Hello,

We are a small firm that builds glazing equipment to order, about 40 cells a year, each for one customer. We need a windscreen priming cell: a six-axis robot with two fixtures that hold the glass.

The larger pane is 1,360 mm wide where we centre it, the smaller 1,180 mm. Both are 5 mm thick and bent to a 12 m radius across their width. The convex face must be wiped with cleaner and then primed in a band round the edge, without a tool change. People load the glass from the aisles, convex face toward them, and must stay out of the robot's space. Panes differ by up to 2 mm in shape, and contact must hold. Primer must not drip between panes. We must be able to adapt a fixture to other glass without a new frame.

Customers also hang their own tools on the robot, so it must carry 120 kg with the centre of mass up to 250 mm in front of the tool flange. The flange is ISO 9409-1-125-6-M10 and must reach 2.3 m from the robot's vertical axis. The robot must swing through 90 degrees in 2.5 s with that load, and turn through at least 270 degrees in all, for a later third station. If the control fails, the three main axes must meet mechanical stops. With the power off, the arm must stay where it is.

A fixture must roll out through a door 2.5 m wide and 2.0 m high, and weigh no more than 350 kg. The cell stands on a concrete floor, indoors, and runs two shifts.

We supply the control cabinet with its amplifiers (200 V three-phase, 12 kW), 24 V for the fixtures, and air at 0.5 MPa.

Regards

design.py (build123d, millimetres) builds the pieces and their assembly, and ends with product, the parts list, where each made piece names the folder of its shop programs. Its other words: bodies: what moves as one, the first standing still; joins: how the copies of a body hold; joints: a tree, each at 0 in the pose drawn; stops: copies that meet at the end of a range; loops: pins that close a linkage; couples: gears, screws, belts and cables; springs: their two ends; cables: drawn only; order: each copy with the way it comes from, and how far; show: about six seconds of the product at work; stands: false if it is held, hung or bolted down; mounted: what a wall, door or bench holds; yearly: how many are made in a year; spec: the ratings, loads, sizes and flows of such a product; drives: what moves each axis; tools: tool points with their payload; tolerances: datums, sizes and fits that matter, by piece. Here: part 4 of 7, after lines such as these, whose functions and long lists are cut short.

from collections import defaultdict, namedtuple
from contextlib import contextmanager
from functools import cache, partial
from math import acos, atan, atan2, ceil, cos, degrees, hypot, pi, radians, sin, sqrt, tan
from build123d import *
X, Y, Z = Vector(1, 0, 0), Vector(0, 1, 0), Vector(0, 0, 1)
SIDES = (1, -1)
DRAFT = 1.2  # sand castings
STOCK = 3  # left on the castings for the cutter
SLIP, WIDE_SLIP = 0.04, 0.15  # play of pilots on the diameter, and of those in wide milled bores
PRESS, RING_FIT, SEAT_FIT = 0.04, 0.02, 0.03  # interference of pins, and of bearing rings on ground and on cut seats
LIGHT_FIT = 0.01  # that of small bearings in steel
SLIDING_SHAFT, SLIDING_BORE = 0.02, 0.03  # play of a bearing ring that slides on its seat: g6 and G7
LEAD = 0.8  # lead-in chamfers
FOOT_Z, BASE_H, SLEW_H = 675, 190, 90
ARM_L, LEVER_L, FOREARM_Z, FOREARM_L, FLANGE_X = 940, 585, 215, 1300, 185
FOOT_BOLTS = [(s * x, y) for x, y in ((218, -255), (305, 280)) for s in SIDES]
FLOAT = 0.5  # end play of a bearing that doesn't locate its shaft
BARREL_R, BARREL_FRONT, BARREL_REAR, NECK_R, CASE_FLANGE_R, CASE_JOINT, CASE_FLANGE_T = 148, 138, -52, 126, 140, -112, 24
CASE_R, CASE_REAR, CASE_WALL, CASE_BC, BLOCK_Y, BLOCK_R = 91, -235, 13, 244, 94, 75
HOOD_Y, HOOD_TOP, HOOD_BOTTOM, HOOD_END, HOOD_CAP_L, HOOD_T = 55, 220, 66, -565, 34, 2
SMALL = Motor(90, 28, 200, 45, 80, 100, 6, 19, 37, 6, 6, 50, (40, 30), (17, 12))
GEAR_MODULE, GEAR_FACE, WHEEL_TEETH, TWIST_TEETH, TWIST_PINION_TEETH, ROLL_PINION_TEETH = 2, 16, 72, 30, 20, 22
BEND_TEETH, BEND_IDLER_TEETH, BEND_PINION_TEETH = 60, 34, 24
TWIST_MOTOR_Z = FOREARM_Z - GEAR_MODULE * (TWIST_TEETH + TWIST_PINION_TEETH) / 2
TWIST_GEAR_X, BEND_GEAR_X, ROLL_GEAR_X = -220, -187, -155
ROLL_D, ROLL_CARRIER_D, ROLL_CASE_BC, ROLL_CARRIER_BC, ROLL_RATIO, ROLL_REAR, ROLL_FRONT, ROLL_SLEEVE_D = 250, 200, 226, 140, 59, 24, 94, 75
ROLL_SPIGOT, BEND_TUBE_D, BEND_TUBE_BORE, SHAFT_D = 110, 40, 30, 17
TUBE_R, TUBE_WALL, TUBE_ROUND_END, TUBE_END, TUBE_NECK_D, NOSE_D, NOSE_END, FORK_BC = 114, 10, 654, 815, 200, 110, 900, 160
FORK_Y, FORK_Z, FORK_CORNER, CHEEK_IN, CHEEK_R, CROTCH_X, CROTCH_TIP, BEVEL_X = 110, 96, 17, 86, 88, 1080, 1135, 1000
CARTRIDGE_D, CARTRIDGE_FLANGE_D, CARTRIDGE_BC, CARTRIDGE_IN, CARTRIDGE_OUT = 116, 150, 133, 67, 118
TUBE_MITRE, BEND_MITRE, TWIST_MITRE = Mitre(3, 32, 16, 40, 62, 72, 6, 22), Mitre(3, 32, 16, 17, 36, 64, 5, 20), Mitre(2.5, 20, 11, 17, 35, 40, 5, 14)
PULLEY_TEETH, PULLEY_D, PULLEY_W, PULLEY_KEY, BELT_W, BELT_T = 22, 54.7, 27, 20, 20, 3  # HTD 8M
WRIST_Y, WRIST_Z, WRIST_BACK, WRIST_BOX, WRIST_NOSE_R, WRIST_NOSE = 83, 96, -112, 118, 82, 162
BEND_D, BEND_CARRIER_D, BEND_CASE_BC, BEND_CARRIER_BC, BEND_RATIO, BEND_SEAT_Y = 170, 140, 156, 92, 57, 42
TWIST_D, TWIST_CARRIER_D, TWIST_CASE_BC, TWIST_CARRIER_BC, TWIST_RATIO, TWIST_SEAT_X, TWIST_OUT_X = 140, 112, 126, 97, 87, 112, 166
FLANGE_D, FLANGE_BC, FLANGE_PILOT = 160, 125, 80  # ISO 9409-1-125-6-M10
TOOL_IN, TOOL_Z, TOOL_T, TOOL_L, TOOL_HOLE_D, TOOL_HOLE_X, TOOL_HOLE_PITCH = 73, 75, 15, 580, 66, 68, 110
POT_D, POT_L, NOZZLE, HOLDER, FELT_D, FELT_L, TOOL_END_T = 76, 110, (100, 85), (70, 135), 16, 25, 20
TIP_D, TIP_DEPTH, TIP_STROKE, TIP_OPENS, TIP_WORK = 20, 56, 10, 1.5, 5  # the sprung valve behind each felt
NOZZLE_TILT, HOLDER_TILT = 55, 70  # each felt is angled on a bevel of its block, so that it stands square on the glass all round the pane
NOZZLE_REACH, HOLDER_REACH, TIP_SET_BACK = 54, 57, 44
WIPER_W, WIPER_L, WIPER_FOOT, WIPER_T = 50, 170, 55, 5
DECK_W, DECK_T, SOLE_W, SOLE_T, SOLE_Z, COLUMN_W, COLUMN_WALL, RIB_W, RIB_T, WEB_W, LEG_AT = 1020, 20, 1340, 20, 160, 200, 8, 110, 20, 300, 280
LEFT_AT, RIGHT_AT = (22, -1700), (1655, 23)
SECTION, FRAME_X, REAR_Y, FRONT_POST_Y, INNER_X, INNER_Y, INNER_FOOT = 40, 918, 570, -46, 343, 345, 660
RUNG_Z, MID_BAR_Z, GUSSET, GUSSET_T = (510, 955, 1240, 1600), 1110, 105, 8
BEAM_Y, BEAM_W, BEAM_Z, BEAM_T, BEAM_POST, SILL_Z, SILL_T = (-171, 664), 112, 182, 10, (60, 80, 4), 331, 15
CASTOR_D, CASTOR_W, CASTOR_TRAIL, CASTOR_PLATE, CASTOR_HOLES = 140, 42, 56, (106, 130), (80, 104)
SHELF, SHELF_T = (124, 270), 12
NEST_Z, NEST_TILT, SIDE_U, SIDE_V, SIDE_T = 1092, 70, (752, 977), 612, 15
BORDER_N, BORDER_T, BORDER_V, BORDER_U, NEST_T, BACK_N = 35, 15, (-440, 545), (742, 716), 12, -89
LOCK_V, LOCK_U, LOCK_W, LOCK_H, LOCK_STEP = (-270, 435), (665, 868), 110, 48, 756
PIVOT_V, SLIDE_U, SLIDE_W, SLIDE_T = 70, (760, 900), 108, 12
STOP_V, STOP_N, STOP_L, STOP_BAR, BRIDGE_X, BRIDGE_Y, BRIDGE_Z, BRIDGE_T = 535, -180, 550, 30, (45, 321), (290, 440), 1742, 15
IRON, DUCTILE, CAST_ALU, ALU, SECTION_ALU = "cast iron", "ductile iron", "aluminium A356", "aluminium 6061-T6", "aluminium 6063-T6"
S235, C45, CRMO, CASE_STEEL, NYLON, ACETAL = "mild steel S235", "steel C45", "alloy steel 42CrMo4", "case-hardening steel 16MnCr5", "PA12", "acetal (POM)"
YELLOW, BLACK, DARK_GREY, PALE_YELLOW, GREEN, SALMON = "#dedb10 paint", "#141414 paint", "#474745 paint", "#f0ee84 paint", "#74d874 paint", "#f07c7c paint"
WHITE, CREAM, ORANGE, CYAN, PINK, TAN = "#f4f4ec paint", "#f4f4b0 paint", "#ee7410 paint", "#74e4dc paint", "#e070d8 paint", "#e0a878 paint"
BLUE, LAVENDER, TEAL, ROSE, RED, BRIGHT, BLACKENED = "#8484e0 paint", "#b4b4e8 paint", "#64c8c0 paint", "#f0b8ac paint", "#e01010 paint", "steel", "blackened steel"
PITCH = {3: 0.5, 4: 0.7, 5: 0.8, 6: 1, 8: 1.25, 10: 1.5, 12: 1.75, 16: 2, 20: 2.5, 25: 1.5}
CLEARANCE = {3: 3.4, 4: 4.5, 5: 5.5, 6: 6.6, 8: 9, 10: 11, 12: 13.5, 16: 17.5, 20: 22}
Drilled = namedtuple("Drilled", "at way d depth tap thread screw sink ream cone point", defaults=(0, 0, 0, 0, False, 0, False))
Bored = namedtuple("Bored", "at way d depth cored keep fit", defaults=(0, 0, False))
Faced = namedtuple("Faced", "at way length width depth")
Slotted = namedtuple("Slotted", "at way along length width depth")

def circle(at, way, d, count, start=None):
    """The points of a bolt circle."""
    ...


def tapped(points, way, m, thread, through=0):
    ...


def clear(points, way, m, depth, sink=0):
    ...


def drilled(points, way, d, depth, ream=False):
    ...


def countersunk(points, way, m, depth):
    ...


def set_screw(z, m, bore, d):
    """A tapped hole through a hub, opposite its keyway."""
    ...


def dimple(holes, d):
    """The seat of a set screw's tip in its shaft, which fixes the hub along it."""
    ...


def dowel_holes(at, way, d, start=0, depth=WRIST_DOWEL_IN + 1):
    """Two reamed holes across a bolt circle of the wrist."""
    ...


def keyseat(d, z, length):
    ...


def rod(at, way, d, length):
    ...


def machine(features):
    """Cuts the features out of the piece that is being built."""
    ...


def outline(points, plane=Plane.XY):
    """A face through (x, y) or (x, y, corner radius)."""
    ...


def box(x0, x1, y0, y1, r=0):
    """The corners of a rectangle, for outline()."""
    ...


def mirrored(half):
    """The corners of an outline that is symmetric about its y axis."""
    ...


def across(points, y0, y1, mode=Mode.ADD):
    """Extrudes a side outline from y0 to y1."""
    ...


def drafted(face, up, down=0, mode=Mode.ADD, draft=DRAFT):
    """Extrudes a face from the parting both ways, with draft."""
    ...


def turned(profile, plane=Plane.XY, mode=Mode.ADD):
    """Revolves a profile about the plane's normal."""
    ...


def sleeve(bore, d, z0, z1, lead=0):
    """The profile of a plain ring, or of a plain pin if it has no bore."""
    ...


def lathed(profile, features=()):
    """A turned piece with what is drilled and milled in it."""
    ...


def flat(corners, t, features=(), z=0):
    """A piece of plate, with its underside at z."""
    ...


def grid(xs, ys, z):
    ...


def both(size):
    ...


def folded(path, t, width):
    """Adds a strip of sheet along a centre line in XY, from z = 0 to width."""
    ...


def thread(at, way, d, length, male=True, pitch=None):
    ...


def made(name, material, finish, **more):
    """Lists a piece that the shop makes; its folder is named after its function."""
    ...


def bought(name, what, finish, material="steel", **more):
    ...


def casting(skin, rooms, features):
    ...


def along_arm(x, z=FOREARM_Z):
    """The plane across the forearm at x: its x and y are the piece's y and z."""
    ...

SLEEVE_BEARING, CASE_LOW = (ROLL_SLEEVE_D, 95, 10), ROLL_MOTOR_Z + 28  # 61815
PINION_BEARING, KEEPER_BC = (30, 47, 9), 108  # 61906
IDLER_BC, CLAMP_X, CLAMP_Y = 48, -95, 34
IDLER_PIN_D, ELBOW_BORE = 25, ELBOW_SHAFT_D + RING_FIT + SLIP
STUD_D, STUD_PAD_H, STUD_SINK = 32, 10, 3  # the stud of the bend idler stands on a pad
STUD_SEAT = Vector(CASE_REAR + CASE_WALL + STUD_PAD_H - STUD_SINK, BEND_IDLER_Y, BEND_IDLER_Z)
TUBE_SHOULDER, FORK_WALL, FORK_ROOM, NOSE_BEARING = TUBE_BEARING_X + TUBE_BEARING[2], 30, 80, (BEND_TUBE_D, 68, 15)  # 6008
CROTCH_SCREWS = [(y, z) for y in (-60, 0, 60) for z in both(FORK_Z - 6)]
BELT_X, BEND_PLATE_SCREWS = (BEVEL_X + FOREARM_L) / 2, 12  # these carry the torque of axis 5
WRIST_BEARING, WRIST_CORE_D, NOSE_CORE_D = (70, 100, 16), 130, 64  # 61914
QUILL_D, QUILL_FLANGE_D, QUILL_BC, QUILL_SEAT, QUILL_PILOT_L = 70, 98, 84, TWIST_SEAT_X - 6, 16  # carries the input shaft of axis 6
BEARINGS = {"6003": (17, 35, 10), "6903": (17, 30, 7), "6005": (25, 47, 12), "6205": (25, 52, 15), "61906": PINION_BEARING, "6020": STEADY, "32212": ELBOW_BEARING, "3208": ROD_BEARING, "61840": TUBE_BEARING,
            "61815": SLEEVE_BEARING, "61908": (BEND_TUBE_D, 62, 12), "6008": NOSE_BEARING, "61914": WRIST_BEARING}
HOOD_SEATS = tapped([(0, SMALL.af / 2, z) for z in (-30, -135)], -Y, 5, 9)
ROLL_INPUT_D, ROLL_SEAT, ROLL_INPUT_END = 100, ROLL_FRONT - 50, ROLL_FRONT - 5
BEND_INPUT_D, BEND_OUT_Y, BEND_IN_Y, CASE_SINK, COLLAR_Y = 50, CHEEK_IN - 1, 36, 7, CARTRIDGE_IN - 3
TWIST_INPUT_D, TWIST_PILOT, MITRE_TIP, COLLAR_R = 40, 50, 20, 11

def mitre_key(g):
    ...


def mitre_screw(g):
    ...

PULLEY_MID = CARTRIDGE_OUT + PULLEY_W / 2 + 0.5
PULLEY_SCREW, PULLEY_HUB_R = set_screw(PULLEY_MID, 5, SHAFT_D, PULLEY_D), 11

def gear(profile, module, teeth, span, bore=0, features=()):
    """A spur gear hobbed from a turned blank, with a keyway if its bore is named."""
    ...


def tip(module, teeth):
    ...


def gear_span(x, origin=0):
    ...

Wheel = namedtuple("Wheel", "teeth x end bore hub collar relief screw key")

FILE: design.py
TWIST_WHEEL = Wheel(TWIST_TEETH, TWIST_GEAR_X, BEND_GEAR_X, SHAFT_D, 36, 21, 1.5, 5, 20)
BEND_WHEEL = Wheel(BEND_TEETH, BEND_GEAR_X, ROLL_GEAR_X, BEND_TUBE_D, 60, 46, 1.5, 6, 22)
ROLL_WHEEL = Wheel(WHEEL_TEETH, ROLL_GEAR_X, CASE_JOINT, ROLL_SLEEVE_D, 96, 81, 4.5, 6, 32)


def wheel_blank(w):
    """A wheel whose hub ends in a collar on the inner ring of its bearing."""
    r, (back, front) = tip(GEAR_MODULE, w.teeth), gear_span(w.x)
    return [(w.bore / 2, back), (r, back), (r, front), (w.hub / 2, front), (w.hub / 2, w.end - w.relief), (w.collar / 2, w.end - w.relief), (w.collar / 2, w.end), (w.bore / 2, w.end, 0.5)]


def wheel_screw(w):
    return set_screw(w.end - w.relief - 6.5, w.screw, w.bore, w.hub)


def wheel_key(w):
    return keyseat(w.bore, (w.x + w.end) / 2, w.key)


def wheel_seat(w):
    return [wheel_key(w), *dimple(wheel_screw(w), w.bore)]


def mitre_seat(g, apex=0, way=1):
    """The keyseat and the dimple for a mitre gear that lies this way from its apex."""
    return [keyseat(g.bore, apex + way * mitre_key(g), g.key), *dimple([h._replace(at=Z * (apex + way * h.at.Z)) for h in mitre_screw(g)], g.bore)]


def wheel(w):
    return gear(wheel_blank(w), GEAR_MODULE, w.teeth, gear_span(w.x), w.bore, wheel_screw(w))


@made("Twist wheel", CASE_STEEL, BRIGHT)
def make_twist_wheel():
    return wheel(TWIST_WHEEL)


@made("Bend wheel", CASE_STEEL, BRIGHT)
def make_bend_wheel():
    return wheel(BEND_WHEEL)


@made("Roll wheel", CASE_STEEL, BRIGHT)
def make_roll_wheel():
    return wheel(ROLL_WHEEL)


IDLER_SEAT, IDLER_FRONT = (BEARINGS["6205"][1] - LIGHT_FIT) / 2, ROLL_GEAR_X + BEARINGS["6205"][2]
IDLER = [(IDLER_SEAT - 3, ROLL_GEAR_X - 2), (IDLER_SEAT + 6, ROLL_GEAR_X - 2), (IDLER_SEAT + 6, ROLL_GEAR_X), *((tip(GEAR_MODULE, WHEEL_TEETH), z) for z in gear_span(ROLL_GEAR_X)),
         (IDLER_SEAT, ROLL_GEAR_X + GEAR_FACE, 0.5), (IDLER_SEAT, ROLL_GEAR_X), (IDLER_SEAT - 3, ROLL_GEAR_X)]
IDLER_JOURNAL = (IDLER_PIN_D + LIGHT_FIT) / 2  # k5
IDLER_END, IDLER_FLANGE, IDLER_PILOT = ROLL_GEAR_X + 0.2, CASE_JOINT - 8, (IDLER_PIN_D - RING_FIT) / 2
IDLER_PIN = [(0, IDLER_END), (IDLER_JOURNAL, IDLER_END, LEAD), (IDLER_JOURNAL, IDLER_FRONT), (16, IDLER_FRONT), (16, IDLER_FLANGE), (32, IDLER_FLANGE), (32, CASE_JOINT), (IDLER_PILOT, CASE_JOINT),
             (IDLER_PILOT, CASE_JOINT + 18, LEAD), (0, CASE_JOINT + 18)]
IDLER_PIN_THREAD, IDLER_PIN_HOLES = tapped([(0, 0, IDLER_END)], Z, 6, 15), clear(circle((0, 0, IDLER_FLANGE), Z, IDLER_BC, 4), Z, 6, CASE_JOINT - IDLER_FLANGE)
IDLER_KEEPERS = tapped(grid(both(37), [0], ROLL_GEAR_X + GEAR_FACE), -Z, 6, 0, through=GEAR_FACE)  # for the washers that keep its bearing in


@made("Idler", CASE_STEEL, BRIGHT)
def make_idler():
    return gear(IDLER, GEAR_MODULE, WHEEL_TEETH, gear_span(ROLL_GEAR_X), features=IDLER_KEEPERS)


@made("Idler pin", CRMO, BRIGHT)
def make_idler_pin():
    return lathed(IDLER_PIN, [*IDLER_PIN_THREAD, *IDLER_PIN_HOLES])


BEND_IDLER_SEAT, BEND_IDLER_FRONT, STUD_WASHER_T = (BEARINGS["6005"][1] - LIGHT_FIT) / 2, BEND_GEAR_X + BEARINGS["6005"][2], 2.5
BEND_IDLER_HUB_R, BEND_IDLER_BACK = 30, BEND_GEAR_X - 6
CIRCLIP_T, CIRCLIP_BORE, GROOVE_D, GROOVE_W = 1.75, 41, 49.5, 1.85  # DIN 472 for a bore of 47; with the lip it shuts the bearing in the idler
CIRCLIP_GROOVE = Bored((0, 0, BEND_GEAR_X), -Z, GROOVE_D, GROOVE_W)
BEND_IDLER = [(BEND_IDLER_SEAT, BEND_IDLER_BACK, 0.5), (BEND_IDLER_HUB_R, BEND_IDLER_BACK, 0.5), (BEND_IDLER_HUB_R, BEND_GEAR_X), *((tip(GEAR_MODULE, BEND_IDLER_TEETH), z) for z in gear_span(BEND_GEAR_X)),
              (BEND_IDLER_SEAT - 2.5, BEND_GEAR_X + GEAR_FACE), (BEND_IDLER_SEAT - 2.5, BEND_IDLER_FRONT), (BEND_IDLER_SEAT, BEND_IDLER_FRONT)]
IDLER_STUD = [(CLEARANCE[10] / 2, STUD_SEAT.X), ((STUD_D - SLIP) / 2, STUD_SEAT.X, 0.5), ((STUD_D - SLIP) / 2, BEND_GEAR_X), (IDLER_JOURNAL, BEND_GEAR_X),
              (IDLER_JOURNAL, BEND_IDLER_FRONT - 0.2, LEAD), (CLEARANCE[10] / 2, BEND_IDLER_FRONT - 0.2)]


@made("Bend idler", CASE_STEEL, BRIGHT)
def make_bend_idler():
    return gear(BEND_IDLER, GEAR_MODULE, BEND_IDLER_TEETH, gear_span(BEND_GEAR_X), features=[CIRCLIP_GROOVE])


@bought("Idler circlip", f"internal circlip DIN 472 47 x {CIRCLIP_T}", BLACKENED, "spring steel", flexible=True)
def make_idler_circlip():
    with BuildPart() as piece:
        turned(sleeve(CIRCLIP_BORE, GROOVE_D, -CIRCLIP_T, 0))
        extrude(outline(box(0, GROOVE_D, -6, 6)), -CIRCLIP_T, mode=Mode.SUBTRACT)
    return piece.part


@made("Idler stud", CRMO, BRIGHT)
def make_idler_stud():
    return lathed(IDLER_STUD)


KEEPER_T = 3
KEEPER_HOLES = clear(circle((0, 0, CASE_JOINT - KEEPER_T), Z, KEEPER_BC, 4), Z, 5, KEEPER_T)


@made("Bearing keeper", S235, BLACKENED)
def make_bearing_keeper():
    """Shuts the roll sleeve's bearing in its seat."""
    return lathed(sleeve(SLEEVE_BEARING[1] - 7, KEEPER_BC + 16, CASE_JOINT - KEEPER_T, CASE_JOINT), KEEPER_HOLES)


SLEEVE_R, SLEEVE_BORE, TUBE_SEAT, SLEEVE_KEY = ROLL_SLEEVE_D / 2 - 0.01, 56, ROLL_GEAR_X + BEARINGS["61908"][2], keyseat(ROLL_SLEEVE_D, ROLL_REAR + 22, ROLL_WHEEL.key)
SLEEVE_SEAT, SLEEVE_NEST, SLEEVE_STOP = (ROLL_SLEEVE_D + RING_FIT) / 2, (BEARINGS["61908"][1] - RING_FIT) / 2, CASE_JOINT + SLEEVE_BEARING[2]
ROLL_SLEEVE = [(SLEEVE_NEST, ROLL_GEAR_X, 0.5), (SLEEVE_R, ROLL_GEAR_X, LEAD), (SLEEVE_R, CASE_JOINT), (SLEEVE_SEAT, CASE_JOINT + 1), (SLEEVE_SEAT, SLEEVE_STOP), (SLEEVE_R + 2.5, SLEEVE_STOP),
               (SLEEVE_R + 2.5, ROLL_REAR), (SLEEVE_R, ROLL_REAR), (SLEEVE_R, ROLL_INPUT_END - 20, LEAD), (SLEEVE_BORE / 2, ROLL_INPUT_END - 20), (SLEEVE_BORE / 2, TUBE_SEAT + FLOAT), (SLEEVE_NEST, TUBE_SEAT + FLOAT)]
SLEEVE_KEYS = [*wheel_seat(ROLL_WHEEL), SLEEVE_KEY]


@made("Roll sleeve", CRMO, BRIGHT)
def make_roll_sleeve():
    return lathed(ROLL_SLEEVE, SLEEVE_KEYS)


STEP, SMALL_RING, SUPPORT_T, MITRE_SHIM = 0.5, BEARINGS["6903"][2], 2.5, 1.5  # the shoulders that grinding leaves on the long shafts; sharp-edged rings carry those of the tube to its bearings

TUBE_TIP, NOSE_SEAT = BEVEL_X - TWIST_MITRE.end - MITRE_SHIM, NOSE_END - NOSE_BEARING[2]
TUBE_R_OUT, TUBE_R_IN, SHAFT_R = (BEND_TUBE_D + LIGHT_FIT) / 2, (BEND_TUBE_BORE - LIGHT_FIT) / 2, (SHAFT_D + LIGHT_FIT) / 2
TUBE_STEPS, SHAFT_SEATS = (TUBE_SEAT + SUPPORT_T, NOSE_SEAT - SUPPORT_T), (BEND_GEAR_X + SMALL_RING, TUBE_TIP - SMALL_RING)
BEND_TUBE = [(TUBE_R_IN, BEND_GEAR_X, 0.3), (TUBE_R_OUT, BEND_GEAR_X, 0.3), (TUBE_R_OUT, TUBE_STEPS[0]), *((BEND_TUBE_D / 2 + STEP, z) for z in TUBE_STEPS), (TUBE_R_OUT, TUBE_STEPS[1]), (TUBE_R_OUT, TUBE_TIP, 0.3),
             (TUBE_R_IN, TUBE_TIP, 0.3), (TUBE_R_IN, SHAFT_SEATS[1]), *((BEND_TUBE_BORE / 2 - STEP, z) for z in SHAFT_SEATS[::-1]), (TUBE_R_IN, SHAFT_SEATS[0])]
TUBE_KEYS = [*wheel_seat(BEND_WHEEL), *mitre_seat(TUBE_MITRE, BEVEL_X, -1)]
TWIST_SHAFT = [(0, TWIST_GEAR_X), (SHAFT_R, TWIST_GEAR_X, 0.3), (SHAFT_R, SHAFT_SEATS[0]), *((SHAFT_D / 2 + STEP, z) for z in SHAFT_SEATS), (SHAFT_R, SHAFT_SEATS[1]), (SHAFT_R, BEVEL_X - MITRE_TIP, 0.3), (0, BEVEL_X - MITRE_TIP)]
SHAFT_KEYS = [*wheel_seat(TWIST_WHEEL), *mitre_seat(TWIST_MITRE, BEVEL_X, -1)]
MITRE_SPACER = sleeve(BEND_TUBE_D + 0.1, 48, NOSE_END, BEVEL_X - TUBE_MITRE.end, 0.3)


@made("Mitre spacer", C45, BRIGHT)
def make_mitre_spacer():
    """Sets the mesh of the tube's mitre gear, and takes its thrust to the bearing."""
    return lathed(MITRE_SPACER)


@made("Bend tube", C45, BRIGHT)
def make_bend_tube():
    return lathed(BEND_TUBE, TUBE_KEYS)


@made("Twist shaft", C45, BRIGHT)
def make_twist_shaft():
    return lathed(TWIST_SHAFT, SHAFT_KEYS)


# Unsupported, the twist shaft would whirl at 1700 rpm; a steady at its middle lifts that far above its 2610
SHAFT_STEADY, STEADY_SPAN = "shaft steady, sintered bronze bush 18 in an NBR sleeve 29 x 25", [sum(SHAFT_SEATS) / 2 + z for z in (-12.5, 12.5)]


@bought("Steady bush", SHAFT_STEADY, "bronze", "sintered bronze")
def make_steady_bush():
    return lathed(sleeve(SHAFT_D + 2 * STEP + 0.08, 23, *STEADY_SPAN, 0.5))


@bought("Steady sleeve", SHAFT_STEADY, "black rubber", "rubber NBR")
def make_steady_sleeve():
    return lathed(sleeve(23, BEND_TUBE_BORE - 2 * STEP + 0.6, *STEADY_SPAN))


def cross_shaft(g, start):
    """Its collar lies between the mitre gear's hub and the inner bearing."""
    end = CARTRIDGE_OUT + PULLEY_W
    return [(0, start), (SHAFT_R, start, 0.5), (SHAFT_R, g.end), (COLLAR_R, g.end), (COLLAR_R, CARTRIDGE_IN), (SHAFT_R, CARTRIDGE_IN), (SHAFT_R, end, 0.5), (0, end)]


def cross_keys(g):
    return [*mitre_seat(g), keyseat(SHAFT_D, PULLEY_MID, PULLEY_KEY), *dimple(PULLEY_SCREW, SHAFT_D)]


@made("Twist cross shaft", CRMO, BRIGHT)
def make_twist_cross_shaft():
    return lathed(cross_shaft(TWIST_MITRE, MITRE_TIP), cross_keys(TWIST_MITRE))


@made("Bend cross shaft", CRMO, BRIGHT)
def make_bend_cross_shaft():
    return lathed(cross_shaft(BEND_MITRE, 2 * MITRE_TIP), cross_keys(BEND_MITRE))


CROSS_SEAL, CROSS_SEAL_Y = (SHAFT_D, 30, 7), 86  # keeps the grease from the belts


def cartridge(nose):
    """A flanged housing for a cross shaft's two bearings and the seal between them."""
    seat, width, r = BEARINGS["6003"][1] - LIGHT_FIT, BEARINGS["6003"][2], (CARTRIDGE_D - WIDE_SLIP) / 2
    return [(seat / 2, CARTRIDGE_IN, 0.5), *nose, (r, nose[-1][1], LEAD), (r, FORK_Y), (CARTRIDGE_FLANGE_D / 2, FORK_Y), (CARTRIDGE_FLANGE_D / 2, CARTRIDGE_OUT), (seat / 2, CARTRIDGE_OUT, 0.5),
            (seat / 2, CARTRIDGE_OUT - width), (CROSS_SEAL[1] / 2, CARTRIDGE_OUT - width), (CROSS_SEAL[1] / 2, CARTRIDGE_IN + width), (seat / 2, CARTRIDGE_IN + width)]


TRUNNION_R, BEND_PILOT_R = (WRIST_BEARING[0] - SLIDING_SHAFT) / 2, (BEND_INPUT_D - SLIP) / 2
CARTRIDGE = cartridge([(TRUNNION_R, CARTRIDGE_IN, LEAD), (TRUNNION_R, WRIST_Y + FLOAT), (TRUNNION_R + 4, WRIST_Y + FLOAT), (TRUNNION_R + 4, CHEEK_IN)])
BEND_PLATE = cartridge([(BEND_PILOT_R, CARTRIDGE_IN, LEAD), (BEND_PILOT_R, BEND_OUT_Y)])
CARTRIDGE_HOLES = clear(circle((0, 0, CARTRIDGE_OUT), Z, CARTRIDGE_BC, 6, 0), -Z, 6, CARTRIDGE_OUT - FORK_Y)
BEND_PLATE_RIM = clear(circle((0, 0, CARTRIDGE_OUT), Z, CARTRIDGE_BC, BEND_PLATE_SCREWS, 0), -Z, 6, CARTRIDGE_OUT - FORK_Y, sink=4)  # the belt passes over these heads
BEND_PLATE_HOLES = clear(circle((0, 0, CARTRIDGE_OUT), Z, BEND_CARRIER_BC, 8), -Z, 8, CARTRIDGE_OUT - BEND_OUT_Y, sink=8.5)
BEND_PLATE_DOWELS = [dowel_holes((0, 0, CARTRIDGE_OUT), -Z, d, start, CARTRIDGE_OUT - y) for d, start, y in ((CARTRIDGE_BC, 15, FORK_Y), (BEND_CARRIER_BC, 0, BEND_OUT_Y))]
BEND_PLATE_CUTS = [*BEND_PLATE_RIM, *BEND_PLATE_HOLES, *BEND_PLATE_DOWELS[0], *BEND_PLATE_DOWELS[1]]


@made("Cartridge", C45, BRIGHT)
def make_cartridge():
    return lathed(CARTRIDGE, CARTRIDGE_HOLES)


@made("Bend plate", C45, BRIGHT)
def make_bend_plate():
    return lathed(BEND_PLATE, BEND_PLATE_CUTS)


QUILL_RING, QUILL_BORE_R, QUILL_NOSE_R, QUILL_TIP = BEARINGS["6003"][2], (BEARINGS["6003"][1] + SLIDING_BORE) / 2, 23, TWIST_MITRE.end + MITRE_SHIM
QUILL = [(QUILL_BORE_R, QUILL_TIP, 0.5), (QUILL_NOSE_R, QUILL_TIP, LEAD), (QUILL_NOSE_R, QUILL_SEAT - QUILL_PILOT_L), ((QUILL_D - SLIP) / 2, QUILL_SEAT - QUILL_PILOT_L, LEAD), ((QUILL_D - SLIP) / 2, QUILL_SEAT),
         (QUILL_FLANGE_D / 2, QUILL_SEAT), (QUILL_FLANGE_D / 2, TWIST_SEAT_X), (QUILL_BORE_R, TWIST_SEAT_X, 0.5), (QUILL_BORE_R, TWIST_SEAT_X - QUILL_RING),
         (QUILL_BORE_R - 2.5, TWIST_SEAT_X - QUILL_RING), (QUILL_BORE_R - 2.5, QUILL_TIP + QUILL_RING), (QUILL_BORE_R, QUILL_TIP + QUILL_RING)]
QUILL_HOLES = [*clear(circle((0, 0, TWIST_SEAT_X), Z, QUILL_BC, 4), -Z, 5, TWIST_SEAT_X - QUILL_SEAT),
               *drilled(circle((0, 0, TWIST_SEAT_X), Z, QUILL_NOSE_R + QUILL_D / 2, 4, 0), -Z, 6, TWIST_SEAT_X - QUILL_SEAT + QUILL_PILOT_L)]  # these let the grease through to the reducer


@made("Twist quill", C45, BRIGHT)
def make_twist_quill():
    """Holds the input shaft of axis 6 on two bearings, the first close behind its mitre gear."""
    return lathed(QUILL, QUILL_HOLES)


FLANGE_RECESS, FLANGE_SINK, TOOL_DOWEL = 8, 9, (FLANGE_BC / 2, 0)
TOOL_FLANGE = [(0, TWIST_OUT_X - 5), ((TWIST_PILOT - SLIP) / 2, TWIST_OUT_X - 5, 0.5), ((TWIST_PILOT - SLIP) / 2, TWIST_OUT_X), (FLANGE_D / 2, TWIST_OUT_X, 1), (FLANGE_D / 2, FLANGE_X, 1),
               (FLANGE_PILOT / 2, FLANGE_X, LEAD), (FLANGE_PILOT / 2, FLANGE_X - FLANGE_RECESS), (0, FLANGE_X - FLANGE_RECESS)]
FLANGE_THREADS = tapped(circle((0, 0, FLANGE_X), Z, FLANGE_BC, 6), -Z, 10, 0, through=FLANGE_X - TWIST_OUT_X)
FLANGE_DOWELS = dowel_holes((0, 0, FLANGE_X), -Z, TWIST_CARRIER_BC, 90, FLANGE_X - TWIST_OUT_X)
FLANGE_HOLES = [*FLANGE_DOWELS, *clear(circle((0, 0, FLANGE_X), Z, TWIST_CARRIER_BC, 6, 0), -Z, 8, FLANGE_X - TWIST_OUT_X, sink=FLANGE_SINK), *drilled([(*TOOL_DOWEL, FLANGE_X)], -Z, 10, 12, ream=True)]


@made("Tool flange", CRMO, BLACKENED)
def make_tool_flange():
    return lathed(TOOL_FLANGE, [*FLANGE_THREADS, *FLANGE_HOLES])


# Covers

CROTCH_Y, CROTCH_RIM, CROTCH_CREST, CROTCH_SEAT, CROTCH_WALL, CROTCH_SPOT = CHEEK_IN - 1, 8, 45, 7, 6, 14
CROTCH_GASKET_FREE, CROTCH_GASKET_T = 3, 2.4  # the cover stands on the fork, and the depth of its rebate sets the squeeze at 20%
CROTCH_HOLES = clear([(CROTCH_X + CROTCH_SEAT, y, z) for y, z in CROTCH_SCREWS], -X, 5, CROTCH_SEAT)
CROTCH_FACE, CROTCH_REBATE = Faced((CROTCH_X - STOCK, 0, 0), X, 2 * CHEEK_IN + 4, 2 * FORK_Z + 4, STOCK), Faced((CROTCH_X, 0, 0), X, 2 * CHEEK_IN + 4, 2 * CHEEK_IN, CROTCH_GASKET_T)
CROTCH_SPOTS = [Bored(h.at + X * CROTCH_SPOT, -X, CROTCH_SPOT, CROTCH_SPOT) for h in CROTCH_HOLES]


def crotch_roof(wall, corner=0):
    """The outside of the cover, or the room inside its wall."""
    y, z, foot, sunk = CROTCH_Y - wall, CROTCH_Y - wall if wall else FORK_Z, CROTCH_X - STOCK, 1.4 * wall
    eave, crest = (CROTCH_X + CROTCH_RIM - sunk, FORK_Z), (CROTCH_TIP - wall, CROTCH_CREST - 0.4 * wall)
    with BuildPart() as body:
        drafted(outline(box(-y, y, -z, z, corner), along_arm(foot, 0)), CROTCH_TIP - foot + 1, draft=2 if wall else DRAFT)
        across([(foot - 1, FORK_Z), eave, crest, *((x, -h) for x, h in (crest, eave, (foot - 1, FORK_Z)))], -FORK_Y, FORK_Y, Mode.INTERSECT)
    return body.part


@cache
def crotch_skin():
    return crotch_roof(0)


@cache
def crotch_rooms():
    return [crotch_roof(CROTCH_WALL, 12)]


@made("Crotch cover", CAST_ALU, YELLOW)
def make_crotch_cover():
    return casting(crotch_skin(), crotch_rooms(), [CROTCH_FACE, CROTCH_REBATE, *CROTCH_SPOTS, *CROTCH_HOLES])


@made("Crotch gasket", "rubber NBR", "black rubber")
def make_crotch_gasket():
    """The fork's cheeks and the walls of the cover's rebate shut it in; it bulges inward."""
    half = CHEEK_IN - 0.1
    with BuildPart() as piece:
        extrude(outline(box(-half, half, -half, half, 12 + half - FORK_ROOM)), CROTCH_GASKET_FREE)
        extrude(outline(box(-FORK_ROOM, FORK_ROOM, -FORK_ROOM, FORK_ROOM, 12)), CROTCH_GASKET_FREE, mode=Mode.SUBTRACT)
    return piece.part


HOOD_SCREWS = [(CASE_REAR + h.at.Z, 0, HOOD_TOP) for h in HOOD_SEATS]
HOOD_BOSS, HOOD_LIP, HOOD_CORNER = HOOD_TOP - TWIST_MOTOR_Z - SMALL.af / 2, 16, 6
HOOD_CAP_SCREWS = [(Vector(HOOD_END + HOOD_LIP / 2, s * HOOD_Y, (HOOD_TOP + HOOD_BOTTOM) / 2), -Y * s) for s in SIDES]


def hood_section(x, inset):
    """Open at the bottom."""
    y, top = HOOD_Y - inset, HOOD_TOP - inset
    return outline(mirrored([(y, HOOD_BOTTOM), (y, top, max(HOOD_CORNER - inset, 1))]), along_arm(x, 0))


@made("Motor hood", NYLON, BLACK)
def make_motor_hood():
    with BuildPart() as piece:
        extrude(hood_section(HOOD_END, 0), CASE_REAR - 0.5 - HOOD_END, dir=X)
        extrude(hood_section(HOOD_END, HOOD_T), CASE_REAR - HOOD_END, dir=X, mode=Mode.SUBTRACT)
        add([rod(p, -Z, 16, HOOD_BOSS) for p in HOOD_SCREWS])
        machine([*clear(HOOD_SCREWS, -Z, 5, HOOD_BOSS, sink=5), *[h for at, way in HOOD_CAP_SCREWS for h in clear([at], way, 3, HOOD_T)]])
    return piece.part


@made("Hood cap", NYLON, RED)
def make_hood_cap():
    end, lip = HOOD_END - HOOD_CAP_L, HOOD_T + 0.3
    with BuildPart() as piece:
        extrude(hood_section(end, 0), HOOD_CAP_L, dir=X)
        extrude(hood_section(HOOD_END, lip), HOOD_LIP, dir=X)
        extrude(hood_section(end + HOOD_T, lip + 7.5), HOOD_CAP_L + HOOD_LIP, dir=X, mode=Mode.SUBTRACT)
        machine([h for at, way in HOOD_CAP_SCREWS for h in drilled([at], way, 2.3, 10)])
    return piece.part


@bought("Tapping screw", "TAPPING 2.9x9.5", BLACKENED)
def make_tapping_screw():
    return lathed([(0, -9.5), (1.45, -9.5, 1), (1.45, 0), (2.8, 0), (2.8, 2.4, 1), (0, 2.4)])


# Primer tool: z runs along axis 6 from the flange, x to the left and y to the front

TOOL_SIDE_SCREWS, HEAD_SCREWS, HEAD_Z0 = (-58, -14, 14, 58), both(45), TOOL_L - TOOL_END_T
POT_AT, NOZZLE_SCREWS, HOLDER_SCREWS, WIPER_SCREWS = (10, 32), both(38), both(22), (470, 530)
ADAPTER_HOLES = [*clear(circle((0, 0, TOOL_END_T), Z, FLANGE_BC, 6), -Z, 10, TOOL_END_T, sink=10), *drilled([(*TOOL_DOWEL, TOOL_END_T)], -Z, 10, TOOL_END_T, ream=True)]
ADAPTER_PILOT = [Bored((0, 0, 2 - FLANGE_RECESS), Z, 224, FLANGE_RECESS - 2, keep=FLANGE_PILOT - SLIP, fit=True)]
END_PLATE = box(-TOOL_IN, TOOL_IN, -TOOL_Z, TOOL_Z)


def edge_threads(ys):
    return [h for s in SIDES for h in tapped([(s * TOOL_IN, y, TOOL_END_T / 2) for y in ys], -X * s, 6, 12)]


@made("Tool adapter", ALU, CREAM)
def make_tool_adapter():
    return flat(END_PLATE, TOOL_END_T + FLANGE_RECESS - 2, [*ADAPTER_PILOT, *ADAPTER_HOLES, *edge_threads(TOOL_SIDE_SCREWS)], 2 - FLANGE_RECESS)


HEAD_HOLES = [*clear([(*POT_AT, 0)], Z, 12, TOOL_END_T), *clear([(POT_AT[0] + x, POT_AT[1] + 22, 0) for x in NOZZLE_SCREWS], Z, 6, TOOL_END_T), *edge_threads(HEAD_SCREWS)]


@made("Head plate", ALU, CYAN)
def make_head_plate():
    return flat(END_PLATE, TOOL_END_T, HEAD_HOLES)


HOLDER_SEAT = HEAD_Z0 - 63  # set back, so that each felt works with the other clear of the pane
TOOL_PLATE_HOLES = [*drilled([(TOOL_HOLE_X + k * TOOL_HOLE_PITCH, 0, 0) for k in range(4)], Z, TOOL_HOLE_D, TOOL_T),
                    *clear([*grid([TOOL_END_T / 2], TOOL_SIDE_SCREWS, 0), *grid([HEAD_Z0 + TOOL_END_T / 2], HEAD_SCREWS, 0), *grid([HOLDER_SEAT], HOLDER_SCREWS, 0)], Z, 6, TOOL_T),
                    *tapped(grid(WIPER_SCREWS, [TOOL_Z], TOOL_T / 2), -Y, 6, 14)]


@made("Tool plate", ALU, GREEN)
def make_tool_plate():
    return flat(box(0, TOOL_L, -TOOL_Z, TOOL_Z), TOOL_T, TOOL_PLATE_HOLES)


POT_STEM, POT_THREAD, FELT_DEPTH = 34, 14, 10


@bought("Primer pot", "primer bottle 0.4 l with vented cap and sealing M12 neck", "#b4b4c8 paint", "aluminium", grams=420, threads=thread((0, 0, POT_STEM - POT_THREAD), Z, 12, POT_THREAD))
def make_primer_pot():
    r, ribs = POT_D / 2, [-POT_L + 18 * k for k in range(1, 5)]
    wall = [p for z in ribs for p in ((r, z), (r - 3, z), (r - 3, z + 5), (r, z + 5))]
    return lathed([(0, -POT_L), (r, -POT_L, 4), *wall, (r, -14), (14, -6), (14, 0), (6, 0), (6, POT_STEM), (2, POT_STEM), (2, -14), (r - 5, -22), (r - 5, 3 - POT_L), (0, 3 - POT_L)])


def tip_seat(length, out, tilt):
    """The bevel on that side of a block's end; the valve's inlet lies just past the pot's axis."""
    way = Z.rotate(Axis((0, 0, 0), Z.cross(out)), tilt)
    return Plane(Z * (length - TIP_SET_BACK) + way * (TIP_DEPTH - 2), Z.cross(out), way)


def primer_way(plain, length, seat):
    """The pot's thread behind a plain mouth, the pocket of the valve, and the passage that meets its floor."""
    steps = [*drilled([(0, 0, 0)] * bool(plain), Z, CLEARANCE[12], plain), *tapped([(0, 0, plain)], Z, 12, POT_THREAD + 3),
             Drilled(seat.origin, -seat.z_dir, TIP_D - PITCH[TIP_D], TIP_DEPTH + 2, TIP_D, TIP_THREAD + 2), *drilled([(0, 0, 0)], Z, 8, length - TIP_SET_BACK - 4)]
    return [h._replace(point=True) for h in steps]


def tip_block(corners, length, seat, holes):
    with BuildPart() as piece:
        extrude(outline(corners), length)
        split(bisect_by=seat, keep=Keep.BOTTOM)
        machine(holes)
    return piece.part


TIP_THREAD, TIP_COLLAR, TIP_SEAT, TIP_SPRING = 18, 4, (-36, -30), 24
TIP_SNOUT = 48  # guides the plunger close behind the felt, and keeps the head above the centring pegs
FELT_Z = TIP_SNOUT + TIP_STROKE + 2
NOZZLE_TIP = tip_seat(NOZZLE[1], -Y, NOZZLE_TILT)
NOZZLE_FRONT = TOOL_Z - POT_AT[1]
NOZZLE_SPARES = [(x, NOZZLE_FRONT, z) for x in both(25) for z in (12, 52)]
NOZZLE_HOLES = [*primer_way(0, NOZZLE[1], NOZZLE_TIP), *tapped(grid(NOZZLE_SCREWS, [22], 0), Z, 6, 14), *tapped(NOZZLE_SPARES, -Y, 6, 10)]
NOZZLE_BLOCK = box(-NOZZLE[0] / 2, NOZZLE[0] / 2, -NOZZLE_REACH, NOZZLE_FRONT)


@made("Nozzle block", ALU, ROSE)
def make_nozzle_block():
    return tip_block(NOZZLE_BLOCK, NOZZLE[1], NOZZLE_TIP, NOZZLE_HOLES)


HOLDER_L, HOLDER_AXIS = HOLDER[1], POT_D / 2 + 4
HOLDER_TIP = tip_seat(HOLDER_L, X, HOLDER_TILT)  # a quarter turn of axis 6 brings this felt to the glass
HOLDER_HOLES = [*primer_way(POT_STEM - POT_THREAD, HOLDER_L, HOLDER_TIP), *tapped([(-HOLDER_AXIS, y, 12) for y in HOLDER_SCREWS], X, 6, 14)]
HOLDER_BLOCK = box(-HOLDER_AXIS, HOLDER_REACH, -HOLDER[0] / 2, HOLDER[0] / 2)  # one block, deep enough for the angled valve


@made("Cleaner holder", ALU, BLUE)
def make_cleaner_holder():
    return tip_block(HOLDER_BLOCK, HOLDER_L, HOLDER_TIP, HOLDER_HOLES)


TIP_VALVE = f"stainless dauber valve M{TIP_D} with PTFE seat, PTFE-lined guides and sealing collar, sprung {TIP_STROKE} mm at 4 to 7 N, opens after {TIP_OPENS}"


@bought("Tip valve body", TIP_VALVE, "stainless steel", "stainless steel 316", threads=thread((0, 0, 0), -Z, TIP_D, TIP_THREAD))
def make_tip_valve_body():
    (back, front), r, end = TIP_SEAT, TIP_D / 2, -TIP_DEPTH
    return lathed([(2, end), (8.5, end, 0.5), (8.5, -TIP_THREAD), (r, -TIP_THREAD), (r, 0), (r + 3, 0), (r + 3, TIP_COLLAR, 0.5), (r, TIP_COLLAR), (r, TIP_SNOUT, 0.5),
                   (7, TIP_SNOUT), (7, front), (4.05, front), (4.05, back), (6.5, back), (6.5, end + 2), (2, end + 2)])


@bought("Tip valve plunger", TIP_VALVE, "stainless steel", "stainless steel 316")
def make_tip_valve_plunger():
    """Its head shuts the seat; pushed in, it bares the cross hole that feeds the felt."""
    back, guide, cup, port = TIP_SEAT[0], TIP_SEAT[1] + TIP_SPRING, TIP_SNOUT + TIP_STROKE, TIP_SEAT[0] + TIP_OPENS + 1
    socket, mouth = FELT_D / 2 - 0.5, FELT_Z + FELT_DEPTH
    return lathed([(0, back - 3), (5.2, back - 3), (5.2, back), (4, back), (4, guide), (6.95, guide), (6.95, cup), (socket + 2, cup), (socket + 2, mouth), (socket, mouth), (socket, FELT_Z),
                   (1.5, FELT_Z), (1.5, port - 1.5), (0, port - 1.5)], drilled([(-5, 0, port)], X, 2, 10))


@bought("Tip valve spring", TIP_VALVE, "stainless steel", "stainless steel 304")
def make_tip_valve_spring():
    return lathed(sleeve(10.4, 12, 0, TIP_SPRING))


@bought("Felt tip", f"primer felt {FELT_D} x {FELT_L}", "white felt", "felt")
def make_felt_tip():
    return lathed([(0, 0), (FELT_D / 2, 0), (FELT_D / 2, FELT_L, 3), (0, FELT_L)])


WIPER_PATH = [(TOOL_L + 30 - WIPER_L, TOOL_Z + WIPER_T / 2), (TOOL_L + 30, TOOL_Z + WIPER_T / 2), (TOOL_L + 30, TOOL_Z + WIPER_FOOT)]
WIPER_HOLES = [*clear(grid(WIPER_SCREWS, [TOOL_Z + WIPER_T], WIPER_W - 12), -Y, 6, WIPER_T), *drilled(grid([x + 30 for x in WIPER_SCREWS], [TOOL_Z + WIPER_T], WIPER_W / 2), -Y, 16, WIPER_T)]


@made("Edge guard", S235, WHITE)
def make_edge_guard():
    with BuildPart() as piece:
        folded(WIPER_PATH, WIPER_T, WIPER_W)
        machine(WIPER_HOLES)
    return piece.part


# Pedestal: an arc-welded frame

COLUMN_AT, COLUMN_L, LEG_L, WEB_AT, FLOOR_W = DECK_W / 2 - COLUMN_W / 2 - 10, FOOT_Z - DECK_T - SOLE_Z - SOLE_T, SOLE_Z - SOLE_T, DECK_W / 2 - RIB_W - 5, 1000
DOCK_X, DOCK_AT, DOCK_L, DOCK_BLOCK = INNER_X + SECTION, 460, 950, (60, 50, 25)
STATIONS = {"Left": Pos(*LEFT_AT), "Right": Pos(*RIGHT_AT) * Rot(0, 0, 90)}
DOCK_SPOTS = {"Left": [(LEFT_AT[0] + x, -DOCK_AT) for x in both(DOCK_X)], "Right": [(DOCK_AT, RIGHT_AT[1] + x) for x in both(DOCK_X)]}
DECK_HOLES = [*tapped([(x, y, 0) for x, y in FOOT_BOLTS], Z, 20, 0, through=DECK_T), *tapped([(*p, 0) for spots in DOCK_SPOTS.values() for p in spots], Z, 10, 0, through=DECK_T)]
ANCHORS = [tuple(Vector(FLOOR_W / 2 - 40, y).rotate(Axis.Z, a)) for y in both(225) for a in range(0, 360, 90)]  # M20, drilled and set through the holes above them in the sole plate
ANCHOR_HOLES = drilled(ANCHORS, Z, 26, SOLE_T)
SOLE_HOLES = [*drilled([p for at in (SOLE_W / 2 - 50, COLUMN_AT + 40, LEG_AT - 40) for p in grid(both(at), both(at), 0)], Z, 26, SOLE_T), *drilled(ANCHORS, Z, 60, SOLE_T)]  # the inner ones vent the columns


def square(width):
    return box(-width / 2, width / 2, -width / 2, width / 2)


@made("Deck", S235, PALE_YELLOW)
def make_deck():
    return flat(square(DECK_W), DECK_T, DECK_HOLES)


@made("Sole plate", S235, PALE_YELLOW)
def make_sole_plate():
    return flat(square(SOLE_W), SOLE_T, SOLE_HOLES)


@made("Anchor plate", S235, PALE_YELLOW)
def make_anchor_plate():
    return flat(square(FLOOR_W), SOLE_T, ANCHOR_HOLES)


def hollow_section(w, h, wall, length):
    with BuildPart() as piece:
        with BuildSketch():
            RectangleRounded(w, h, 2 * wall)
            RectangleRounded(w - 2 * wall, h - 2 * wall, wall, mode=Mode.SUBTRACT)
        extrude(amount=length)
    return piece.part


@made("Column", S235, PALE_YELLOW)
def make_column():
    return hollow_section(COLUMN_W, COLUMN_W, COLUMN_WALL, COLUMN_L)


@made("Leg", S235, PALE_YELLOW)
def make_leg():
    return hollow_section(COLUMN_W, COLUMN_W, COLUMN_WALL, LEG_L)


@made("Web", S235, PALE_YELLOW)
def make_web():
    return flat(box(0, COLUMN_L, -WEB_W / 2, WEB_W / 2), RIB_T)


@made("Rib", S235, PALE_YELLOW)
def make_rib():
    return flat(box(0, COLUMN_L, 0, RIB_W - RIB_T / 2), RIB_T)


DOCK_BLOCK_HOLE = clear([(0, 0, 0)], Z, 10, DOCK_BLOCK[2])


@made("Dock block", S235, SALMON)
def make_dock_block():
    w, depth, t = DOCK_BLOCK
    return flat(box(-w / 2, w / 2, -depth / 2, depth / 2), t, DOCK_BLOCK_HOLE)


# Trolley frames of slotted section, bolted with brackets, slot nuts and screws into the core

HALF, SLOT_W, LIP, CORE, SECTION_BORE = SECTION / 2, 8.2, 4.3, 7.8, 6.75
SLOT = [(HALF, -SLOT_W / 2), (HALF - LIP, -SLOT_W / 2), (HALF - LIP, -10), (HALF - LIP - 2, -10), (CORE, -4), (CORE, 4), (HALF - LIP - 2, 10), (HALF - LIP, 10), (HALF - LIP, SLOT_W / 2), (HALF, SLOT_W / 2)]
SECTION_OUTLINE = [p for a, b in ((1, 0), (0, 1), (-1, 0), (0, -1)) for x, y in [*SLOT, (HALF, HALF - 1.5), (HALF - 1.5, HALF)] for p in [(a * x - b * y, b * x + a * y)]]
SECTION_HOLE = [polar(SECTION_BORE / 2, 30 * k) for k in range(12)]
LEAN, TOP_Z, SILL_TOP, SLANT_N, SLANT_V = 90 - NEST_TILT, RUNG_Z[-1] + HALF, SILL_Z + SILL_T, -SIDE_T - HALF, (-622, 600)
NEST = Pos(0, 0, NEST_Z) * Rot(NEST_TILT, 0, 0)
RUNG_L = [REAR_Y - HALF - (SIDE_T + SECTION + (z - NEST_Z) * cos(radians(NEST_TILT))) / sin(radians(NEST_TILT)) for z in RUNG_Z]
BAR_L = {"rear_post": TOP_Z - SILL_TOP, "front_post": RUNG_Z[0] - HALF - SILL_TOP, "inner_post": TOP_Z - INNER_FOOT, "slant": SLANT_V[1] - SLANT_V[0], "cross_bar": 2 * (FRAME_X - HALF),
         "top_bar": FRAME_X - INNER_X, "stub": REAR_Y - INNER_Y - SECTION, "riser": BRIDGE_Z - TOP_Z - SHELF_T}
DOCK_Z = FOOT_Z + DOCK_BLOCK[2] + HALF
DOCK_REACH = {"Left": -LEFT_AT[1] - DOCK_AT, "Right": RIGHT_AT[0] - DOCK_AT}
DOCK_HOLES = [*clear([(HALF, 0, HALF)], -X, 8, SECTION), *clear([(0, HALF, y - INNER_Y + HALF) for y in DOCK_REACH.values()], -Y, 10, SECTION)]


def core_threads(length, *ends):
    """M8 in the core's bore, at the foot (0) or the head (1) of a bar."""
    return [Drilled(Z * length * end, Z * (1 - 2 * end), SECTION_BORE, 26, 8, 22) for end in ends]


def cross_holes(way, *along):
    return clear([Z * z - way * HALF for z in along], way, 8, SECTION)

BAR_HOLES = {"rear_post": [*core_threads(0, 0), *cross_holes(X, *(z - SILL_TOP for z in (RUNG_Z[0], MID_BAR_Z, RUNG_Z[-1])))],
             "inner_post": cross_holes(Y, MID_BAR_Z - INNER_FOOT, RUNG_Z[-1] - INNER_FOOT), "first_rung": cross_holes(-X, REAR_Y - HALF - FRONT_POST_Y),
             "cross_bar": [*core_threads(BAR_L["cross_bar"], 0, 1), *cross_holes(X, *(FRAME_X - HALF + x for x in both(INNER_X)))],
             "top_bar": [*core_threads(0, 0), *cross_holes(X, FRAME_X - HALF - INNER_X)], **{name: core_threads(BAR_L[name], 0, 1) for name in ("front_post", "stub", "riser")}}


def bar(length, mitre=0, holes=()):
    with BuildPart() as piece:
        extrude(Face(outline(SECTION_OUTLINE).outer_wire(), [Wire.make_polygon(SECTION_HOLE)]), length + HALF * bool(mitre), dir=Z)
        if mitre:
            split(bisect_by=Plane((0, 0, length), z_dir=(sin(radians(mitre)), 0, cos(radians(mitre)))), keep=Keep.BOTTOM)
        machine(holes)
    return piece.part


@made("Rear post", SECTION_ALU, GREEN)
def make_rear_post():
    return bar(BAR_L["rear_post"], holes=BAR_HOLES["rear_post"])


@made("Front post", SECTION_ALU, GREEN)
def make_front_post():
    return bar(BAR_L["front_post"], holes=BAR_HOLES["front_post"])


@made("Inner post", SECTION_ALU, GREEN)
def make_inner_post():
    return bar(BAR_L["inner_post"], holes=BAR_HOLES["inner_post"])


@made("Slant", SECTION_ALU, GREEN)
def make_slant():
    return bar(BAR_L["slant"])


@made("Cross bar", SECTION_ALU, GREEN)
def make_cross_bar():
    return bar(BAR_L["cross_bar"], holes=BAR_HOLES["cross_bar"])


@made("Top bar", SECTION_ALU, GREEN)
def make_top_bar():
    return bar(BAR_L["top_bar"], holes=BAR_HOLES["top_bar"])


@made("Stub", SECTION_ALU, GREEN)
def make_stub():
    return bar(BAR_L["stub"], holes=BAR_HOLES["stub"])


@made("Riser", SECTION_ALU, GREEN)
def make_riser():
    return bar(BAR_L["riser"], holes=BAR_HOLES["riser"])


@made("First rung", SECTION_ALU, GREEN)
def make_first_rung():
    return bar(RUNG_L[0], LEAN, BAR_HOLES["first_rung"])


@made("Second rung", SECTION_ALU, GREEN)
def make_second_rung():
    return bar(RUNG_L[1], LEAN)


@made("Third rung", SECTION_ALU, GREEN)
def make_third_rung():
    return bar(RUNG_L[2], LEAN)


@made("Top rung", SECTION_ALU, GREEN)
def make_top_rung():
    return bar(RUNG_L[3], LEAN)


@made("Dock bar", SECTION_ALU, WHITE)
def make_dock_bar():
    return bar(DOCK_L, holes=DOCK_HOLES)


NUT_H = 6


@bought("Slot nut", "slot nut M8 for an 8 mm slot, spring-loaded", "zinc steel", threads=thread((0, 0, 0), -Z, 8, NUT_H, False))
def make_slot_nut():
    with BuildPart() as piece:
        across(mirrored([(4.5, -NUT_H), (7, -2.5), (7, 0)]), -11, 11)
        machine(drilled([(0, 0, 0)], -Z, 8, NUT_H))
    return piece.part


LEG_T, LEG_W, LEG_SCREW = 6, 36, 70


@bought("Gusset", f"die-cast corner bracket {GUSSET} x {GUSSET} x {LEG_W} for M8", GREEN, "aluminium A380")
def make_gusset():
    with BuildPart() as piece:
        extrude(outline([(0, 0), (GUSSET, 0), (GUSSET, LEG_T), (LEG_T, LEG_T), (LEG_T, GUSSET), (0, GUSSET)]), LEG_W / 2, both=True)
        extrude(outline([(0, 0), (GUSSET, 0), (GUSSET, LEG_T), (LEG_T, GUSSET), (0, GUSSET)], Plane.XY.offset(LEG_W / 2 - GUSSET_T)), GUSSET_T)
        machine([*clear([(LEG_SCREW, 0, 0)], Y, 8, LEG_T), *clear([(0, LEG_SCREW, 0)], X, 8, LEG_T)])
    return piece.part


TIE_SCREWS, TIE_W = (0, 50, 95), 30  # the first in the slant and the others in the rung, on their inner side
TIE_HOLES = clear(grid(TIE_SCREWS, [0], 0), Z, 8, LEG_T)


@made("Tie plate", ALU, GREEN)
def make_tie_plate():
    return flat(box(-TIE_W / 2, TIE_SCREWS[-1] + TIE_W / 2, -TIE_W / 2, TIE_W / 2, 4), LEG_T, TIE_HOLES)


RISER_X, RISER_Y, SHELF_SCREW_Y = BRIDGE_X[1] - HALF, (BRIDGE_Y[0] + 50, BRIDGE_Y[1] - HALF), (REAR_Y, REAR_Y - 100)
SHELF_HOLES = clear([*grid([0], SHELF_SCREW_Y, 0), *grid([RISER_X - INNER_X], RISER_Y, 0)], Z, 8, SHELF_T)


@made("Shelf", ALU, GREEN)
def make_shelf():
    return flat(box(-SHELF[0] / 2, SHELF[0] / 2, REAR_Y + HALF - SHELF[1], REAR_Y + HALF), SHELF_T, SHELF_HOLES)


REAR_STOP_GAP, REAR_STOP_SCREWS = 6, both(35)
REAR_STOP_HOLES = [*drilled(grid([80], both(30), 0), Z, 12, SHELF_T), *clear(grid([HALF - REAR_STOP_GAP], REAR_STOP_SCREWS, 0), Z, 8, SHELF_T)]


@made("Brown stop", ALU, "#b88458 paint")
@made("Pink stop", ALU, ROSE)
def make_rear_stop():
    return flat(box(0, 110, -55, 55), SHELF_T, REAR_STOP_HOLES)


BEAM, BEAM_POST_L = box(-BEAM_W / 2, BEAM_W / 2, *BEAM_Y), SILL_Z - BEAM_Z - 2 * BEAM_T
CASTOR_Y = (BEAM_Y[0] + CASTOR_PLATE[1] / 2, BEAM_Y[1] - CASTOR_PLATE[1] / 2)
BEAM_POST_Y = (*CASTOR_Y, sum(BEAM_Y) / 2)
CASTOR_SCREWS = grid(both(CASTOR_HOLES[0] / 2), both(CASTOR_HOLES[1] / 2), 0)
SILL_SCREWS = grid(both(CASTOR_HOLES[0] / 2), (CASTOR_Y[0] - CASTOR_HOLES[1] / 2, CASTOR_Y[1] + CASTOR_HOLES[1] / 2), 0)
BEAM_HOLES = [*tapped([(x, y + at, 0) for at in CASTOR_Y for x, y, _ in CASTOR_SCREWS], Z, 8, 0, through=BEAM_T), *drilled(grid([0], BEAM_POST_Y, 0), Z, 10, BEAM_T)]
POST_SCREWS = countersunk(grid([0], (REAR_Y, FRONT_POST_Y), 0), Z, 8, SILL_T)
SILL_HOLES = [*clear(SILL_SCREWS, Z, 8, SILL_T), *POST_SCREWS]


@made("Sill", ALU, GREEN)
def make_sill():
    return flat(BEAM, SILL_T, SILL_HOLES)


@made("Left beam plate", S235, SALMON)
@made("Right beam plate", S235, ORANGE)
def make_beam_plate():
    return flat(BEAM, BEAM_T, BEAM_HOLES)


@made("Left beam post", S235, SALMON)
@made("Right beam post", S235, ORANGE)
def make_beam_post():
    return hollow_section(*BEAM_POST, BEAM_POST_L)


CASTOR, CASTOR_T, AXLE_D = f"swivel castor {CASTOR_D} with total brake, 400 kg", 5, 14
AXLE = Vector(0, -CASTOR_TRAIL, CASTOR_D / 2)


@bought("Castor fork", CASTOR, "#5c5c58 paint", grams=1600)
def make_castor_fork():
    top, leg = BEAM_Z - CASTOR_T, CASTOR_W / 2 + 2
    at = lambda corners, x: outline(corners, Plane.YZ.offset(x))
    with BuildPart() as piece:
        extrude(outline(box(-CASTOR_PLATE[0] / 2, CASTOR_PLATE[0] / 2, -CASTOR_PLATE[1] / 2, CASTOR_PLATE[1] / 2, 10), Plane.XY.offset(top)), CASTOR_T)
        turned([(0, top - 30), (44, top - 30), (44, top - 10, 5), (34, top - 10), (34, top), (0, top)])
        for x in (leg, -leg - 4):
            extrude(at([(AXLE.Y - 16, AXLE.Z - 20, 10), (AXLE.Y + 18, AXLE.Z - 20, 10), (36, top - 50), (36, top - 22), (-92, top - 34, 10), (-118, top - 62)], x), 4, dir=X)
        extrude(at([(-30, top - 29), (-92, top - 31), (-136, top - 74), (-176, top - 72), (-206, top - 54), (-204, top - 50), (-174, top - 67), (-138, top - 68), (-94, top - 26), (-30, top - 22)], -leg - 4), 2 * leg + 8, dir=X)
        add(rod(AXLE - X * (leg + 10), X, AXLE_D, 2 * leg + 20))
        machine(clear([(x, y, top) for x, y, _ in CASTOR_SCREWS], Z, 8, CASTOR_T))
    return piece.part


@bought("Castor wheel", CASTOR, "#98988c plastic", "PA6", grams=700)
def make_castor_wheel():
    r, w = CASTOR_D / 2, CASTOR_W / 2
    half = [(AXLE_D / 2 + 0.05, w + 1.9), (16, w + 1.9), (18, w - 8), (r - 16, w - 8), (r - 14, w), (r, w, 5)]
    return lathed([*half, *[(p[0], -p[1], *p[2:]) for p in reversed(half)]])


# Nests: x across, y up the slope and z out of the side plates

SIDE_SCREW_V, LOCK_BOLT_U, LOCK_SCREW_U, LOCK_SCREW_V = (-512, -192, 192, 512), (785, 845), (682, 704, 726), 40
SLIDE_BOLTS, SLIDE_PORT_U = grid([sum(SLIDE_U) / 2], both(42), 0), (780, 865)
SIDE_SPARE_U, SIDE_SPARE_V = (790, 820), (75, 115)  # spare holes beside the slide: above it on the right, below it on the left


def side_holes(s):
    spares = [*grid([FRAME_X], both(SIDE_V - 28), 0), (850, SIDE_V - 40, 0), *grid(SIDE_SPARE_U, [PIVOT_V + s * v for v in SIDE_SPARE_V], 0)]
    return [*clear([*grid([FRAME_X], SIDE_SCREW_V, 0), *grid(LOCK_BOLT_U, LOCK_V, 0), *[(u, PIVOT_V + v, 0) for u, v, _ in SLIDE_BOLTS]], Z, 8, SIDE_T),
            *drilled(spares, Z, 9, SIDE_T), *drilled(grid(SLIDE_PORT_U, [PIVOT_V], 0), Z, 16, SIDE_T)]


def side_plate(s):
    return flat(box(*SIDE_U, -SIDE_V, SIDE_V), SIDE_T, side_holes(s))


@made("White side plate", ALU, WHITE)
def make_white_side_plate():
    return side_plate(1)


@made("Cream side plate", ALU, CREAM)
def make_cream_side_plate():
    return side_plate(-1)


LOCK_GROOVES = [Slotted(Vector((LOCK_STEP + LOCK_U[1]) / 2, y, LOCK_H), -Z, X, LOCK_U[1] - LOCK_STEP + 20, 14, 8) for y in both(20)]
LOCK_OUTLINE = [(LOCK_U[0], 0), (LOCK_U[1], 0), (LOCK_U[1], LOCK_H), (LOCK_STEP, LOCK_H), (LOCK_STEP, BORDER_N), (LOCK_U[0], BORDER_N)]
LOCK_HOLES = [*tapped(grid(LOCK_BOLT_U, [0], 0), Z, 8, 18), *tapped([*grid(LOCK_SCREW_U, both(LOCK_SCREW_V), BORDER_N), *grid(LOCK_BOLT_U, both(LOCK_SCREW_V), LOCK_H)], -Z, 6, 14)]


@made("Brown lock block", ALU, TAN)
@made("Pink lock block", ALU, ROSE)
def make_lock_block():
    with BuildPart() as piece:
        across(LOCK_OUTLINE, -LOCK_W / 2, LOCK_W / 2)
        machine([*LOCK_GROOVES, *LOCK_HOLES])
    return piece.part


def paired(points):
    """Points on the right half, and their mirror images."""
    return [q for p in points for q in ([p, (-p[0], *p[1:2], *(180 - a for a in p[2:]))] if p[0] else [p])]


NOTCH_W, NOTCH_V, NEST_V, RAIL_SCREW, ARCH_V, ARCH_SCREWS = 64, 512, (-340, 508), 60, (-400, -285), (90, 330)
